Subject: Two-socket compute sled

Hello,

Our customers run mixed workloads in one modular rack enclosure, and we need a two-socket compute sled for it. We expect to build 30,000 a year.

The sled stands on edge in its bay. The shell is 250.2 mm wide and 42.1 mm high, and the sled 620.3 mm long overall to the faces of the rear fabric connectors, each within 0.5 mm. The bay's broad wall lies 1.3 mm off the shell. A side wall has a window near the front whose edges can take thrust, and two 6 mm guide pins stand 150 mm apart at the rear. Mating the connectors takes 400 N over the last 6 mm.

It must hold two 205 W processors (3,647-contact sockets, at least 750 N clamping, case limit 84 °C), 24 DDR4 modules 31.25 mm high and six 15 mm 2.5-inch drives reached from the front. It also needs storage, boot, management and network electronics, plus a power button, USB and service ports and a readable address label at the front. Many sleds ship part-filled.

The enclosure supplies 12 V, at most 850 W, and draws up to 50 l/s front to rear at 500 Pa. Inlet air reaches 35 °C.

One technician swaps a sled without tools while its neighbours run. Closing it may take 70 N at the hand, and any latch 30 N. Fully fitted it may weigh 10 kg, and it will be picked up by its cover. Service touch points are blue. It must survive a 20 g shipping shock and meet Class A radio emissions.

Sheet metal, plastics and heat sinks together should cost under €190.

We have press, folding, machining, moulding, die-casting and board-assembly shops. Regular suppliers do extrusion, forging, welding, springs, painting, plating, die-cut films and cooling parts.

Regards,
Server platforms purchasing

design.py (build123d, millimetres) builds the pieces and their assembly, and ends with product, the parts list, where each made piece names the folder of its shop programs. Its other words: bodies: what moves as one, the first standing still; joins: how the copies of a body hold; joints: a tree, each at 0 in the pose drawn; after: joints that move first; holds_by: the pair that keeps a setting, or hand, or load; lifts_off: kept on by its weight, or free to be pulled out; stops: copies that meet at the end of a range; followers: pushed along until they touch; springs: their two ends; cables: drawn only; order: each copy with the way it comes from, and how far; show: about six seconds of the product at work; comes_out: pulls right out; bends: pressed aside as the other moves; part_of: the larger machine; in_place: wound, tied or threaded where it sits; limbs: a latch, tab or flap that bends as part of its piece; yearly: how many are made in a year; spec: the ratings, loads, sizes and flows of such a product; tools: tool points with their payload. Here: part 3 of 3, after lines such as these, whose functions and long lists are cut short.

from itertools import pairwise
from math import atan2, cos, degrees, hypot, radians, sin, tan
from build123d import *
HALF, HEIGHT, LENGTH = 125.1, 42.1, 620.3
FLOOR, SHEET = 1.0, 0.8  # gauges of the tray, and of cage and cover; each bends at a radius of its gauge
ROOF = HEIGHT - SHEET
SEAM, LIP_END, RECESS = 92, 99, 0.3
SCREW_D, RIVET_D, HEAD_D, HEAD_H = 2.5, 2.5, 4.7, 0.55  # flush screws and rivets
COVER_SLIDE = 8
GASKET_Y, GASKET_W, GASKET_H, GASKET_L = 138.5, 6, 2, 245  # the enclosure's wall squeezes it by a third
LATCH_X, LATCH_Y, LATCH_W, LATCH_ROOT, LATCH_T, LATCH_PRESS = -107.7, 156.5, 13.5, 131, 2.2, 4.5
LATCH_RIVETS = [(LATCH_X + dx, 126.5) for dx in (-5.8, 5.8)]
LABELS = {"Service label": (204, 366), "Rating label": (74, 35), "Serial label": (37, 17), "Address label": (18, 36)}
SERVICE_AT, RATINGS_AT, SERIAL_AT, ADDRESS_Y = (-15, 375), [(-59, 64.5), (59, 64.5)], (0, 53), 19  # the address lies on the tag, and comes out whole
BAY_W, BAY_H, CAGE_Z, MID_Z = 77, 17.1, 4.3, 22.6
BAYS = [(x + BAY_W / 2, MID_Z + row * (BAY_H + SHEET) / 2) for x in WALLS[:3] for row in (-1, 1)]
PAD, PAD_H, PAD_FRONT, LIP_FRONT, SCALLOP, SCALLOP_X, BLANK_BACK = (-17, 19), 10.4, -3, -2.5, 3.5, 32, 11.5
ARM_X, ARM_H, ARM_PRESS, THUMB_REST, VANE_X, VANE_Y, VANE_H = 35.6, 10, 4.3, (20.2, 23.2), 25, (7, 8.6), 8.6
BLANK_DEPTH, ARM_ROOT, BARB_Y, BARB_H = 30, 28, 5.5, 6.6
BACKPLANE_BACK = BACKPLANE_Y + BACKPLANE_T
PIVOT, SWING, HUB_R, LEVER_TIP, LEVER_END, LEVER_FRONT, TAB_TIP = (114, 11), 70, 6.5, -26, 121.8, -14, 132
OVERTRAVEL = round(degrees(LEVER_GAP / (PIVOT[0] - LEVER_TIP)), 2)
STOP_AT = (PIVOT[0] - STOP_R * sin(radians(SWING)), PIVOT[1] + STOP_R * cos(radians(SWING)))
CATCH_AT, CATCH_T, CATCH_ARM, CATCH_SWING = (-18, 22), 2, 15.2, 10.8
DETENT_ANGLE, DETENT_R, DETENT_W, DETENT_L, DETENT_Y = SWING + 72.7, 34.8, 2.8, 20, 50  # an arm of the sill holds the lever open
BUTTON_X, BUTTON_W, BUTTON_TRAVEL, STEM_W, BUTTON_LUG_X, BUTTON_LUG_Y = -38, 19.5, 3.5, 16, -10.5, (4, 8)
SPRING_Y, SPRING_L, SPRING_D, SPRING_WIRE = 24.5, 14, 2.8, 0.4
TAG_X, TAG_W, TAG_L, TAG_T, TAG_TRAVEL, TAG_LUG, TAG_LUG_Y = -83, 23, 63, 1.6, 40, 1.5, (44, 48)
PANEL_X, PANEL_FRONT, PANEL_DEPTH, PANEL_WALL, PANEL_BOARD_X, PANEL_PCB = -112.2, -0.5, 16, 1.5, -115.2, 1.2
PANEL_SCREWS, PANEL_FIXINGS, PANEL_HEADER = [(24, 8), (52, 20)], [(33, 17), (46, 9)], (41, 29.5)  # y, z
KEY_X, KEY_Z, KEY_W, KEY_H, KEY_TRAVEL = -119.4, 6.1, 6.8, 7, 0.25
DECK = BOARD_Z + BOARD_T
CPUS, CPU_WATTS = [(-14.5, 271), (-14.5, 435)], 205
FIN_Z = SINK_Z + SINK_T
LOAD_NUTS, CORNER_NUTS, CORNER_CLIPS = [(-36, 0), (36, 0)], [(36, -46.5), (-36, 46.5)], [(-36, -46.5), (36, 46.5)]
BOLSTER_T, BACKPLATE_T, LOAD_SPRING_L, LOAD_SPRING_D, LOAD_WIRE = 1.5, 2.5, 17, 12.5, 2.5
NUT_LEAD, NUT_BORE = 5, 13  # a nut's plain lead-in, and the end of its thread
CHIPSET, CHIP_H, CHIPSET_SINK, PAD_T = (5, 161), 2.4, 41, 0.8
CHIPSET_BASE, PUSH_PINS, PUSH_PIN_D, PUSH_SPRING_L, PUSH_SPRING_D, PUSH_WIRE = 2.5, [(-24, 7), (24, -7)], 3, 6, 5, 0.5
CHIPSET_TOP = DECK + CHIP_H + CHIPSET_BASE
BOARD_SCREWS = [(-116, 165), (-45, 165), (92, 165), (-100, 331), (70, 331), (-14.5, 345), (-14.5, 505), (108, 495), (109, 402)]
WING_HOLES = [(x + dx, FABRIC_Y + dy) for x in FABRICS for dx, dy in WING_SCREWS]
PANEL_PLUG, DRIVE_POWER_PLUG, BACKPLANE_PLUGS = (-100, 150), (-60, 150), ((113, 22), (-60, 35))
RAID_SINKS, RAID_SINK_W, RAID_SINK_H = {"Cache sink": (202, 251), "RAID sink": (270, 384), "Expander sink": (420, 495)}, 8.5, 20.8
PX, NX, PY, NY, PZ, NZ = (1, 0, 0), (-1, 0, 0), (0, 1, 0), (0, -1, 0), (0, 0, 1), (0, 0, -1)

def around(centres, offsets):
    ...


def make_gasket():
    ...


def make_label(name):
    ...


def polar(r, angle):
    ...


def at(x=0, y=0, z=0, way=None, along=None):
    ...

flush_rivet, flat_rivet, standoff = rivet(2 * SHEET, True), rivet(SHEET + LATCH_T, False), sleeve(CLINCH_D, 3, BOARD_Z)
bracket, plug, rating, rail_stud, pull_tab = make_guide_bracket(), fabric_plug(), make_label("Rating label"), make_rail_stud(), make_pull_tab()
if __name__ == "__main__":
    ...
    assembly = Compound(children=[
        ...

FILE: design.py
        *[at(x, y, HEIGHT - RECESS) * flat_rivet for x, y in LATCH_RIVETS],  # Rivet
        at(0, GASKET_Y, HEIGHT) * make_gasket(),  # Gasket-1
        at(*SERVICE_AT, HEIGHT) * make_label("Service label"),  # Service label-1
        *[at(x, y, HEIGHT - RECESS) * rating for x, y in RATINGS_AT],  # Rating label
        at(*SERIAL_AT, HEIGHT - RECESS) * make_label("Serial label"),  # Serial label-1

        at(TAG_X, ADDRESS_Y, FLOOR + 0.15 + TAG_T) * make_label("Address label"),  # Address label-1
    ])


STEEL, RESIN, HINGE_RESIN, BLACK, BLUE = "galvanised steel DX51D", "PC-ABS V0", "PP V0", "#26262a plastic", "#7f9fe6 plastic"


def made(name, material, finish, **more):
    return {name: {"folder": name.lower().replace(" ", "_"), "material": material, "finish": finish, **more}}


def bought(name, what, finish, material, grams, **more):
    return {name: {"bought": what, "finish": finish, "material": material, "grams": grams, **more}}


def thread(d, pitch, start, end, male=True):
    return [{"male": male, "d": d, "pitch": pitch, "from": [0, 0, start], "to": [0, 0, end]}]


def copies(name, last, first=1):
    return [f"{name}-{i}" for i in range(first, last + 1)]


def joined(these, to, how):
    """Each of these to one copy, or in even shares to several."""
    to = [to] if isinstance(to, str) else to
    return [[copy, to[i * len(to) // len(these)], how] for i, copy in enumerate(these)]


def put(these, way=PZ, travel=50):
    return {"put": [these] if isinstance(these, str) else these, "from": list(way), "travel": travel}


def cable(d, *through):
    return {"d": d, "finish": "black rubber", "through": [["frame", list(point), list(way)] for point, way in through]}


SLOT_NAME, USB_NAME, SWITCH_NAME = "DDR4 DIMM socket, 288 contacts, with ejectors", "USB 3.0 type A receptacle", "right-angle tactile switch 6 x 6, 12 V 50 mA"
FLUSH_SCREW = "undercut flat-head screw M2.5"  # every machine screw has a locking patch
INNER_USB_NAME, STACK_NAME = "raised USB 3.0 type A receptacle", "mezzanine stacking socket, PCIe x16"
UPLINK_NAME, SAS_NAME = "direct orthogonal connector, 12 Gb/s SAS, 16 pairs", "flat SlimSAS 8i cable with two latching plugs"
WATTS = 760  # fitted out: two processors, 24 memory modules of 5 W, six NVMe drives of 20 W, and 110 W for cards, board and regulators
BLANKS, MEMORY_BLANKS, SINKS = copies("Drive blank", 6), copies("Memory blank", 24), copies("Sink base", 2)
STANDOFFS = copies("Standoff", len(BOARD_SCREWS + WING_HOLES))
DECK_PARTS = [*copies("Memory slot", 24), *copies("Processor socket", 2), "Chipset-1", "Power connector-1",
              *copies("Fabric socket", 2), "Card socket-1", "Storage socket-1", "RAID socket-1", "Inner USB socket-1"]
EJECTORS = copies("Black ejector", 24) + copies("White ejector", 24)
CARD_PARTS = ["Stacking plug-1", *copies("Fabric connector", 2)]
RAID_PARTS = ["Cache chip-1", "RAID chip-1", "Expander chip-1", "Storage connector-1", "SAS socket-1"]
RAID_SINK_COPIES, RAIL_CLIPS = [f"{name}-1" for name in RAID_SINKS], ["Card clip-1", *copies("Rail tab", 2)]
FIN_COPIES = [["Fin stack-1", *copies("Side fins", 4)], ["Rear fin stack-1", *copies("Rear side fins", 4)]]
PANEL_PARTS = ["USB socket-1", "Service socket-1", "Switch-1"]
LID = ["Cover-1", "Cover latch-1", "Gasket-1", "Service label-1", *copies("Stud", 8, 5), *copies("Rivet", 2)]

product = {
    "name": "Two-socket compute sled",
    "yearly": 30000,
    "part_of": "modular server enclosure",
    "pieces": {
        **{k: v for n in ("Tray", "Cage top", "Cage floor", "Divider", "Cover", "RAID rail", "Card holder") for k, v in made(n, STEEL, "zinc steel").items()},
        **{k: v for n in ("Drive blank", "Panel housing", "Trim", "Sill", "Shroud", "Boot cover", "Memory blank") for k, v in made(n, RESIN, BLACK).items()},  # the drive blanks' tabs and the shroud's pocket are painted blue
        **{k: v for n in ("Cover latch", "Release button", "Rail tab", "Card clip") for k, v in made(n, RESIN, BLUE).items()},
        **{k: v for n in ("System board", "Backplane", "Panel board", "Fabric card", "Management card", "Boot card", "RAID card")
           for k, v in made(n, "FR4", "green paint").items()},  # solder mask
        **{k: v for n in LABELS for k, v in made(n, "PET", "#48484c plastic" if n == "Rating label" else "white plastic").items()},
        **made("Stud", "cold-heading steel C10C", "zinc steel", set=True),
        **made("Pivot", "cold-heading steel C10C", "zinc steel", set=True),
        **made("Rail stud", "cold-heading steel C10C", "zinc steel", set=True),
        **made("Pull tab", HINGE_RESIN, BLUE, flexible=True),
        **made("Boot tab", HINGE_RESIN, BLUE, flexible=True, folder="pull_tab"),
        **made("Tag", RESIN, BLACK, flexible=True),  # only its prong bends
        **made("Power button", "PC V0", BLACK),
        **made("Carrier", "PC V0", BLUE),
        **made("Heel", RESIN, BLACK, set=True),
        **made("Lever", "zinc", "#7f9fe6 paint"),  # on its grip, over nickel
        **made("Guide bracket", "zinc", "nickel"),
        **made("Catch", "steel DC01", "zinc steel"),
        **made("Bolster", "stainless steel 430", "stainless steel"),
        **made("Backplate", "steel C45", "zinc steel"),
        **made("Catch spring", "spring steel", "steel"),
        **made("Load spring", "spring steel", "steel"),
        **made("Pin spring", "spring steel", "steel"),
        **made("Kick spring", "stainless spring steel 301", "stainless steel", flexible=True),
        **made("Gasket", "foam", "#b9b1a4 fabric"),
        **made("Insulator", "PC V0", BLACK),
        **made("Socket film", "PC V0", BLACK),
        **made("Sink base", "copper", "nickel"),
        **{k: v for n in ("Fin stack", "Side fins", "Rear fin stack", "Rear side fins") for k, v in made(n, "aluminium 1050-H14", "nickel").items()},
        **{k: v for n in ("Chipset sink", *RAID_SINKS) for k, v in made(n, "aluminium 6063-T6", "black paint").items()},
        **made("Fabric sink", "aluminium A380", "aluminium"),
        "Standoff": {"bought": "STANDOFF M3x4"},
        "Cage nut": {"bought": "CLINCH M2.5"},
        "Insert": {"bought": "INSERT M2.5x3"},
        "Socket stud": {"bought": "STUD M4x16"},
        "Board screw": {"bought": "ISO7045 M3x5"},
        "Bolster screw": {"bought": "ISO7045 M3x6"},
        "Bracket screw": {"bought": "ISO7045 M3x8"},
        "Holder post": {"bought": "STANDOFF M3x6"},
        "Holder screw": {"bought": "ISO7045 M3x5"},
        "Rail screw": {"bought": "ISO7045 M2.5x10"},
        "Rail bolt": {"bought": "ISO7045 M2.5x6"},
        "Rail nut": {"bought": "ISO4032 M2.5"},
        "Backplane screw": {"bought": "ISO7045 M3x5"},
        "Sink screw": {"bought": "ISO7045 M2.5x6"},
        **bought("Cage screw", FLUSH_SCREW + "x4", "zinc steel", "steel", 0.2, threads=thread(SCREW_D, 0.45, -HEAD_H, -4)),
        **bought("Trim screw", FLUSH_SCREW + "x4", "zinc steel", "steel", 0.2, threads=thread(SCREW_D, 0.45, -HEAD_H, -4)),
        **bought("Housing screw", FLUSH_SCREW + "x6, thread-forming", "zinc steel", "steel", 0.3, threads=thread(SCREW_D, -0.45, -HEAD_H, -6)),
        **bought("Panel screw", "low-head screw for plastics 2.5x8", "zinc steel", "steel", 0.3, threads=thread(2.5, -1.1, 0, -8)),
        **bought("Captive screw", "captive panel screw M3 with plastic cap", BLUE, "steel", 2.5, threads=thread(3, 0.5, 0, -6.4)),
        **bought("Backplane nut", "self-clinching nut M3 for 0.8 sheet", "zinc steel", "steel", 0.3, threads=thread(3, 0.5, -0.75, 1.5, False)),
        **bought("Sink nut", "shoulder nut M4, T30", "nickel", "steel", 6, threads=thread(4, 0.7, NUT_LEAD, NUT_BORE, False)),
        **bought("Corner nut", "short shoulder nut M4, T30", "blackened steel", "steel", 3, threads=thread(4, 0.7, NUT_LEAD, NUT_BORE, False)),
        **bought("Spacer", "spacer 5 x 2.7 x 3", "nickel", "steel", 0.3),
        **bought("Push pin", "nylon heat sink push pin 3 x 15", "#d8cdb0 plastic", "PA6", 0.2, flexible=True),
        **bought("Boot pin", "snap rivet 2.5, grip 8.6", BLUE, "PA6", 0.1, flexible=True),
        **bought("Nut ring", "crescent retaining ring for a shaft of 6", "blackened steel", "spring steel", 0.1, flexible=True),
        **bought("Cage rivet", "countersunk tubular rivet 2.5 x 1.6", "zinc steel", "steel", 0.1, set=True),
        **bought("Rivet", "low-head blind rivet 2.4, grip 3", "zinc steel", "steel", 0.1, set=True),
        **bought("Processor socket", "LGA3647 socket", BLACK, "LCP", 30),
        **bought("Processor", f"processor LGA3647 {CPU_WATTS} W", "nickel", "copper", 110),
        **bought("Chipset", "chipset BGA 15 W", "dark green paint", "FR4", 5),
        **bought("Network chip", "Ethernet controller BGA 9 W", "dark green paint", "FR4", 4),
        **bought("Cache chip", "cache memory module BGA 3 W", "dark green paint", "FR4", 2),
        **bought("RAID chip", "RAID controller BGA 10 W", "dark green paint", "FR4", 2),
        **bought("Expander chip", "SAS expander BGA 5 W", "dark green paint", "FR4", 2),
        **bought("Thermal pad", "thermal pad 17 x 17 x 1, 5 W/mK", "grey rubber", "silicone", 1),  # drawn squeezed by a fifth
        **bought("Memory slot", SLOT_NAME, BLACK, "LCP", 9),
        **bought("Black ejector", SLOT_NAME, BLACK, "PA6", 0.5),
        **bought("White ejector", SLOT_NAME, "white plastic", "PA6", 0.5),
        **bought("USB socket", USB_NAME, "nickel", "steel", 2),
        **bought("USB tongue", USB_NAME, "#1f7fd0 plastic", "PBT", 0.3),
        **bought("Inner USB socket", INNER_USB_NAME, "nickel", "steel", 2),
        **bought("Inner USB body", INNER_USB_NAME, "#1f7fd0 plastic", "PBT", 0.8),
        **bought("Service socket", "micro-AB USB receptacle", "nickel", "steel", 0.3),
        **bought("Switch", SWITCH_NAME, "steel", "steel", 0.2),
        **bought("Switch plunger", SWITCH_NAME, BLACK, "PA6", 0.02),
        **bought("Drive receptacle", "SFF-8639 drive receptacle", BLACK, "LCP", 3),
        **bought("Power connector", "blind-mate power connector 12 V 100 A, 18 signal pins", BLACK, "LCP", 25),
        **bought("Fabric socket", STACK_NAME, "#d8cdb0 plastic", "LCP", 9),
        **bought("Fabric contacts", STACK_NAME, "brass", "phosphor bronze", 2),
        **bought("Stacking plug", "mezzanine stacking plug, PCIe x16", "#d8cdb0 plastic", "LCP", 9),
        **bought("Fabric connector", "direct orthogonal connector, 25 Gb/s", "#48484c plastic", "LCP", 12),
        **bought("Card socket", "card edge socket, 1.0 pitch, key A", BLACK, "LCP", 5),
        **bought("Storage socket", "card edge socket, 1.0 pitch, key B", BLACK, "LCP", 5),
        **bought("RAID socket", "card edge socket, 1.0 pitch, key C", BLACK, "LCP", 5),
        **bought("Storage connector", UPLINK_NAME, BLACK, "LCP", 9),
        **bought("Storage contacts", UPLINK_NAME, "copper", "copper", 3),
        **bought("SAS socket", "SlimSAS 8i receptacle", "nickel", "steel", 2),
        **bought("SAS plug", SAS_NAME, "nickel", "steel", 3),
        **bought("SAS cable", SAS_NAME, BLACK, "PVC", 14, flexible=True),
    },
    "bodies": {"frame": ["Tray-1"], "lever": ["Lever-1", "Heel-1"], "catch": ["Catch-1"], "release": ["Release button-1"], "tag": ["Tag-1", "Address label-1"],
               "key": ["Power button-1", "Switch plunger-1"], "cover": LID, **{f"blank {i + 1}": [c] for i, c in enumerate(BLANKS)}},
    "joins": [
        *joined(STANDOFFS + copies("Cage nut", 4), "Tray-1", "press"),
        *joined(copies("Backplane nut", 4), copies("Divider", 2), "press"),  # clinched: the sheet flows into an undercut
        *joined(copies("Insert", 3), "Trim-1", "press"),  # knurled and set hot
        *joined(copies("Pivot", 3), "Tray-1", "stake"),
        *joined(copies("Pivot", 3), "Cage floor-1", "stake"),
        *joined(copies("Stud", 4), "Cage top-1", "stake"),
        *joined(copies("Stud", 8, 5), "Cover-1", "stake"),
        *joined(copies("Rail stud", 4), "Tray-1", "stake"),
        *joined(copies("Holder post", 2), "Card holder-1", "press"),
        *joined(copies("Socket stud", 8), copies("Backplate", 2), "press"),
        ["Heel-1", "Lever-1", "stake"],
        *joined(["Gasket-1", "Service label-1"], "Cover-1", "glue"),
        *joined([*copies("Rating label", 2), "Serial label-1"], "Cage top-1", "glue"),
        ["Address label-1", "Tag-1", "glue"],
        ["Insulator-1", "Tray-1", "glue"],
        *joined(copies("Socket film", 2), copies("Backplate", 2), "glue"),
        *joined(copies("Thermal pad", 4), ["Fabric sink-1", *RAID_SINK_COPIES], "glue"),
        *joined(copies("Push pin", 2), "System board-1", "snap"),  # their springs press the greased sink on the chipset
        *joined(DECK_PARTS, "System board-1", "solder"),
        *joined([*copies("Drive receptacle", 6), "SAS socket-2"], "Backplane-1", "solder"),
        *joined(RAID_PARTS, "RAID card-1", "solder"),
        *joined(CARD_PARTS + ["Network chip-1"], "Fabric card-1", "solder"),
        *joined(PANEL_PARTS, "Panel board-1", "solder"),
        *joined(sum(FIN_COPIES, []), SINKS, "solder"),
        *joined(RAIL_CLIPS, "RAID rail-1", "snap"),
        *joined(copies("Boot pin", 2), "Boot cover-1", "snap"),
        *joined(copies("SAS plug", 2), copies("SAS socket", 2), "snap"),
        *joined(copies("Carrier", 2), SINKS, "snap"),
        *joined(copies("Carrier", 2), copies("Processor", 2), "snap"),
        *joined(EJECTORS, MEMORY_BLANKS[::2] + MEMORY_BLANKS[1::2], "snap"),
        ["Shroud-1", "System board-1", "rests"],
    ],
    "joints": [
        {"name": "release", "type": "slide", "on": "frame", "moves": "release", "at": [BUTTON_X, 0, 2], "axis": PY, "range": [0, BUTTON_TRAVEL]},
        {"name": "catch", "type": "hinge", "on": "frame", "moves": "catch", "at": [*CATCH_AT, 2], "axis": NZ, "range": [0, CATCH_SWING]},
        {"name": "lever", "type": "hinge", "on": "frame", "moves": "lever", "at": [*PIVOT, 2], "axis": PZ, "range": [-OVERTRAVEL, SWING],
         "after": {"release": BUTTON_TRAVEL}, "holds_by": ["Catch-1", "Lever-1"]},
        {"name": "tag", "type": "slide", "on": "frame", "moves": "tag", "at": [TAG_X, 0, 2], "axis": NY, "range": [0, TAG_TRAVEL],
         "holds_by": ["Tag-1", "Sill-1"]},
        {"name": "power", "type": "slide", "on": "frame", "moves": "key", "at": [KEY_X, 0, KEY_Z], "axis": PY, "range": [0, KEY_TRAVEL]},
        {"name": "cover", "type": "slide", "on": "frame", "moves": "cover", "at": [0, SEAM, HEIGHT], "axis": PY, "range": [0, COVER_SLIDE],
         "after": {"cover latch": LATCH_PRESS}, "holds_by": ["Cover latch-1", "Tray-1"], "lifts_off": True},  # only at the end of its slide
        *[{"name": f"blank {i + 1}", "type": "slide", "on": "frame", "moves": f"blank {i + 1}", "at": [x, 0, z], "axis": NY, "range": [0, BLANK_DEPTH + 8],
           "comes_out": True, "after": {f"tab {i + 1}": ARM_PRESS}} for i, (x, z) in enumerate(BAYS)],
    ],
    "limbs": [
        {"name": "cover latch", "of": "Cover latch-1", "box": [[-HALF, LATCH_ROOT + 1, 30], [LATCH_X + 10, 165, HEIGHT]],
         "at": [LATCH_X, LATCH_ROOT + 1, ROOF - RECESS - LATCH_T / 2], "axis": NX, "range": [0, LATCH_PRESS]},
        {"name": "detent", "of": "Sill-1", "box": [[STOP_AT[0] - 6, STOP_AT[1] + 5, FLOOR], [PIVOT[0], DETENT_Y - 1, CAGE_Z]],
         "at": [*polar(hypot(DETENT_R + DETENT_W / 2, DETENT_L), DETENT_ANGLE - degrees(atan2(DETENT_L, DETENT_R + DETENT_W / 2))), 2], "axis": NZ, "range": [0, 3.4]},
        *[{"name": f"tab {i + 1}", "of": c, "box": [[VANE_X - 0.5, PAD_FRONT - 1, -5.6], [BAY_W / 2 + 1, ARM_ROOT - 0.5, 5.6]],
           "at": [x + ARM_X, ARM_ROOT - 0.5, z], "axis": NZ, "range": [0, ARM_PRESS]} for i, (c, (x, z)) in enumerate(zip(BLANKS, BAYS))],
    ],
    "followers": [{"joint": "catch", "between": ["Catch-1", "Release button-1"], "toward": -1},
                  {"joint": "detent", "between": ["detent", "Lever-1"], "toward": -1}],
    "stops": [
        {"joint": "lever", "at": -OVERTRAVEL, "between": ["Lever-1", "Tray-1"]},
        {"joint": "lever", "at": SWING, "between": ["Lever-1", "Pivot-3"]},
        *[{"joint": "release", "at": end, "between": ["Release button-1", "Sill-1"]} for end in (0, BUTTON_TRAVEL)],
        *[{"joint": "tag", "at": end, "between": ["Tag-1", "Sill-1"]} for end in (0, TAG_TRAVEL)],
        *[{"joint": "cover", "at": end, "between": ["Stud-5", "Tray-1"]} for end in (0, COVER_SLIDE)],
    ],

    "springs": [{"copy": "Catch spring-1", "from": ["frame", [BUTTON_X, SPRING_Y + SPRING_L, FLOOR + SPRING_D / 2]],
                 "to": ["catch", [BUTTON_X, SPRING_Y, FLOOR + SPRING_D / 2]]},
                *[{"copy": f"Load spring-{i + 1}", "from": ["frame", [x, y, FIN_Z]], "to": ["frame", [x, y, FIN_Z + LOAD_SPRING_L]]}
                  for i, (x, y) in enumerate(around(CPUS, LOAD_NUTS))],
                *[{"copy": f"Pin spring-{i + 1}", "from": ["frame", [x, y, CHIPSET_TOP]], "to": ["frame", [x, y, CHIPSET_TOP + PUSH_SPRING_L]]}
                  for i, (x, y) in enumerate(around([CHIPSET], PUSH_PINS))]],
    "cables": [
        cable(2.5, ((PANEL_BOARD_X - 1.8, PANEL_HEADER[0] + 3, PANEL_HEADER[1]), PY), ((-119, 125, 26), PY), ((*PANEL_PLUG, DECK + 4.5), NZ)),
        cable(5, ((BACKPLANE_PLUGS[0][0], BACKPLANE_BACK + 9, BACKPLANE_PLUGS[0][1]), PY), ((97, 143, 24), NX), ((40, 147, 29.5), NX), ((-40, 150, 29.5), NX),
              ((*DRIVE_POWER_PLUG, DECK + 9), NZ)),
    ],
    "bends": [["Kick spring-1", "Lever-1"], ["Tag-1", "Sill-1"]],
    "order": [
        put("Tray-1"),
        put(STANDOFFS, NZ, 10), put(copies("Cage nut", 2), NX, 10), put(copies("Cage nut", 4, 3), PX, 10),
        put("Insulator-1"), put(copies("Rail stud", 4), NX, 10),
        {"group": "lever", "steps": [put("Lever-1"), put("Heel-1", NZ, 10)]},
        {"put": ["@lever"], "path": [[-12, 0, 0], [0, 0, 50]]}, put(copies("Pivot", 3), PZ, 10),
        put("Catch-1"), put("Release button-1"),
        {"group": "tag", "steps": [put("Tag-1"), put("Address label-1", PZ, 10)]},
        put("@tag"), put("Sill-1"), put(["Catch spring-1", "Kick spring-1"]),
        {"group": "trim", "steps": [put("Trim-1"), put(copies("Insert", 3), PX, 10)]},
        {"put": ["@trim"], "path": [[-3.5, 0, 0], [0, 0, 45]]}, put(copies("Trim screw", 3), PX, 10),
        {"group": "panel board", "steps": [put("Panel board-1"), put([*PANEL_PARTS, "USB tongue-1", "Switch plunger-1"], NX, 10)]},
        {"group": "panel", "steps": [put("Panel housing-1"), {"put": ["Power button-1"], "path": [[0, 3, 0], [20, 0, 0]]},
                                     {"put": ["@panel board"], "path": [[0, 1.2, 0], [20, 0, 0]]}, put(copies("Panel screw", 2), PX, 10)]},
        put("@panel", NY, 65), put(copies("Housing screw", 2), NX, 10),
        {"group": "cage top", "steps": [put("Cage top-1"), put(copies("Stud", 2), NX, 10), put(copies("Stud", 4, 3), PX, 10)]},
        {"group": "backplane", "steps": [put("Backplane-1"), put(copies("Drive receptacle", 6), NY, 10), put("SAS socket-2", PY, 10)]},
        *[{"group": f"divider {i}", "steps": [put(f"Divider-{i}"), put(copies("Backplane nut", 2 * i, 2 * i - 1), NY, 10)]} for i in (1, 2)],
        {"group": "cage", "steps": [put("Cage floor-1"), put(["@divider 1", "@divider 2"]), put("@cage top"), put(copies("Cage rivet", 8), PZ, 10),
                                    put("@backplane"), put(copies("Backplane screw", 4), PY, 10),
                                    put([*copies("Rating label", 2), "Serial label-1"], PZ, 10)]},
        put("@cage"), put(copies("Cage screw", 2), PX, 10), put(copies("Cage screw", 4, 3), NX, 10),
        *[{"group": f"backplate {i}", "steps": [put(f"Backplate-{i}"), put(copies("Socket stud", 4 * i, 4 * i - 3), NZ, 20), put(f"Socket film-{i}")]}
          for i in (1, 2)],
        {"group": "board", "steps": [put("System board-1"), put(DECK_PARTS + EJECTORS + ["Inner USB body-1", *copies("Fabric contacts", 2)], PZ, 25),
                                     put("Chipset sink-1"), put(copies("Pin spring", 2)), put(copies("Push pin", 2)),
                                     put(["@backplate 1", "@backplate 2"], NZ, 20), put(copies("Bolster", 2)), put(copies("Bolster screw", 8))]},
        put("@board"), put(copies("Board screw", len(BOARD_SCREWS))),
        put(copies("Guide bracket", 2)), put(copies("Bracket screw", 4)),
        {"group": "holder", "steps": [put("Card holder-1"), put(copies("Holder post", 2), PX, 10), put("Pull tab-1", NZ, 25),
                                      put("Management card-1", NX, 20), put(copies("Holder screw", 2), NX, 10)]},
        {"group": "boot module", "steps": [put("Boot cover-1"), put("Boot tab-1", NZ, 25), put("Boot card-1", PX, 15), put(copies("Boot pin", 2), PZ, 15)]},
        {"group": "RAID card", "steps": [put("RAID card-1"), put([*RAID_PARTS, "Storage contacts-1"], NX, 10),
                                         put([*copies("Spacer", 6), *copies("Thermal pad", 4, 2)], NX, 10), put(RAID_SINK_COPIES, NX, 10),
                                         put("RAID rail-1", PX, 10), put([*copies("Rail screw", 6), *copies("Rail bolt", 2)], PX, 15),
                                         put(copies("Rail nut", 2), NX, 10), put(RAIL_CLIPS, PZ, 15)]},
        put(["@holder", "@boot module"]), put("@RAID card"), {"put": ["SAS cable-1", *copies("SAS plug", 2)], "in_place": "threaded"},
        *[{"group": f"processor {i}", "steps": [put(f"Carrier-{i}"), put(f"Processor-{i}", NZ, 10)]} for i in (1, 2)],
        *[{"group": f"sink {i}", "steps": [put(f"Sink base-{i}"), put(FIN_COPIES[i - 1]),
                                           put(copies("Load spring", 2 * i, 2 * i - 1)), put(copies("Sink nut", 2 * i, 2 * i - 1) + copies("Corner nut", 2 * i, 2 * i - 1)),
                                           put(copies("Nut ring", 4 * i, 4 * i - 3), NY, 8), put(f"@processor {i}", NZ, 15)]} for i in (1, 2)],
        put(["@sink 1", "@sink 2"]), put(MEMORY_BLANKS), put("Shroud-1"),
        {"group": "fabric sink", "steps": [put("Fabric sink-1"), put("Thermal pad-1", NZ, 10)]},
        {"group": "fabric card", "steps": [put("Fabric card-1"), put(CARD_PARTS, NZ, 20), put("Network chip-1"), put("@fabric sink"),
                                           put(copies("Sink screw", 2), NZ, 20)]},
        put("@fabric card"), put(copies("Captive screw", 3)),
        {"group": "cover", "steps": [put("Cover-1"), put(["Stud-5", "Stud-6"], NX, 10), put(["Stud-7", "Stud-8"], PX, 10), put("Cover latch-1", NZ, 20),
                                     put(["Rivet-1", "Rivet-2", "Gasket-1", "Service label-1"], PZ, 10)]},
        {"put": ["@cover"], "path": [[0, COVER_SLIDE, 0], [0, 0, 30]]},
        put(BLANKS, NY, 45),
    ],
    "show": [
        {"move": {"power": KEY_TRAVEL}, "seconds": 0.3}, {"move": {"power": 0}, "seconds": 0.2}, {"light": True, "seconds": 0.5},
        {"move": {"release": BUTTON_TRAVEL}, "seconds": 0.4}, {"move": {"lever": SWING, "tag": TAG_TRAVEL}, "seconds": 1.3},
        {"move": {"release": 0, "tab 4": ARM_PRESS, "cover latch": LATCH_PRESS}, "seconds": 0.4},
        {"move": {"blank 4": BLANK_DEPTH + 8, "cover": COVER_SLIDE}, "seconds": 1},
        {"move": {"blank 4": 0, "cover": 0, "tag": 0, "release": BUTTON_TRAVEL}, "seconds": 0.8},
        {"move": {"lever": 0, "tab 4": 0, "cover latch": 0}, "seconds": 1}, {"move": {"release": 0}, "seconds": 0.2},
    ],
    "spec": {
        "size": [None, LENGTH, None], "volts": 12, "watts": WATTS,
        "loads": [{"joint": "lever", "newtons": 70}],
        "mates": [["Cage floor-1", "drive 2.5 bay"]],
        "swap": {"pull": NY, "grip": "Lever-1", "release": "release", "tools": False},
        "air": {"in": NY, "watts": WATTS, "rise": 14, "inlet": 35, "m_s": 3},  # the enclosure must draw 45 l/s, about 30% of it through the sinks
    },
}
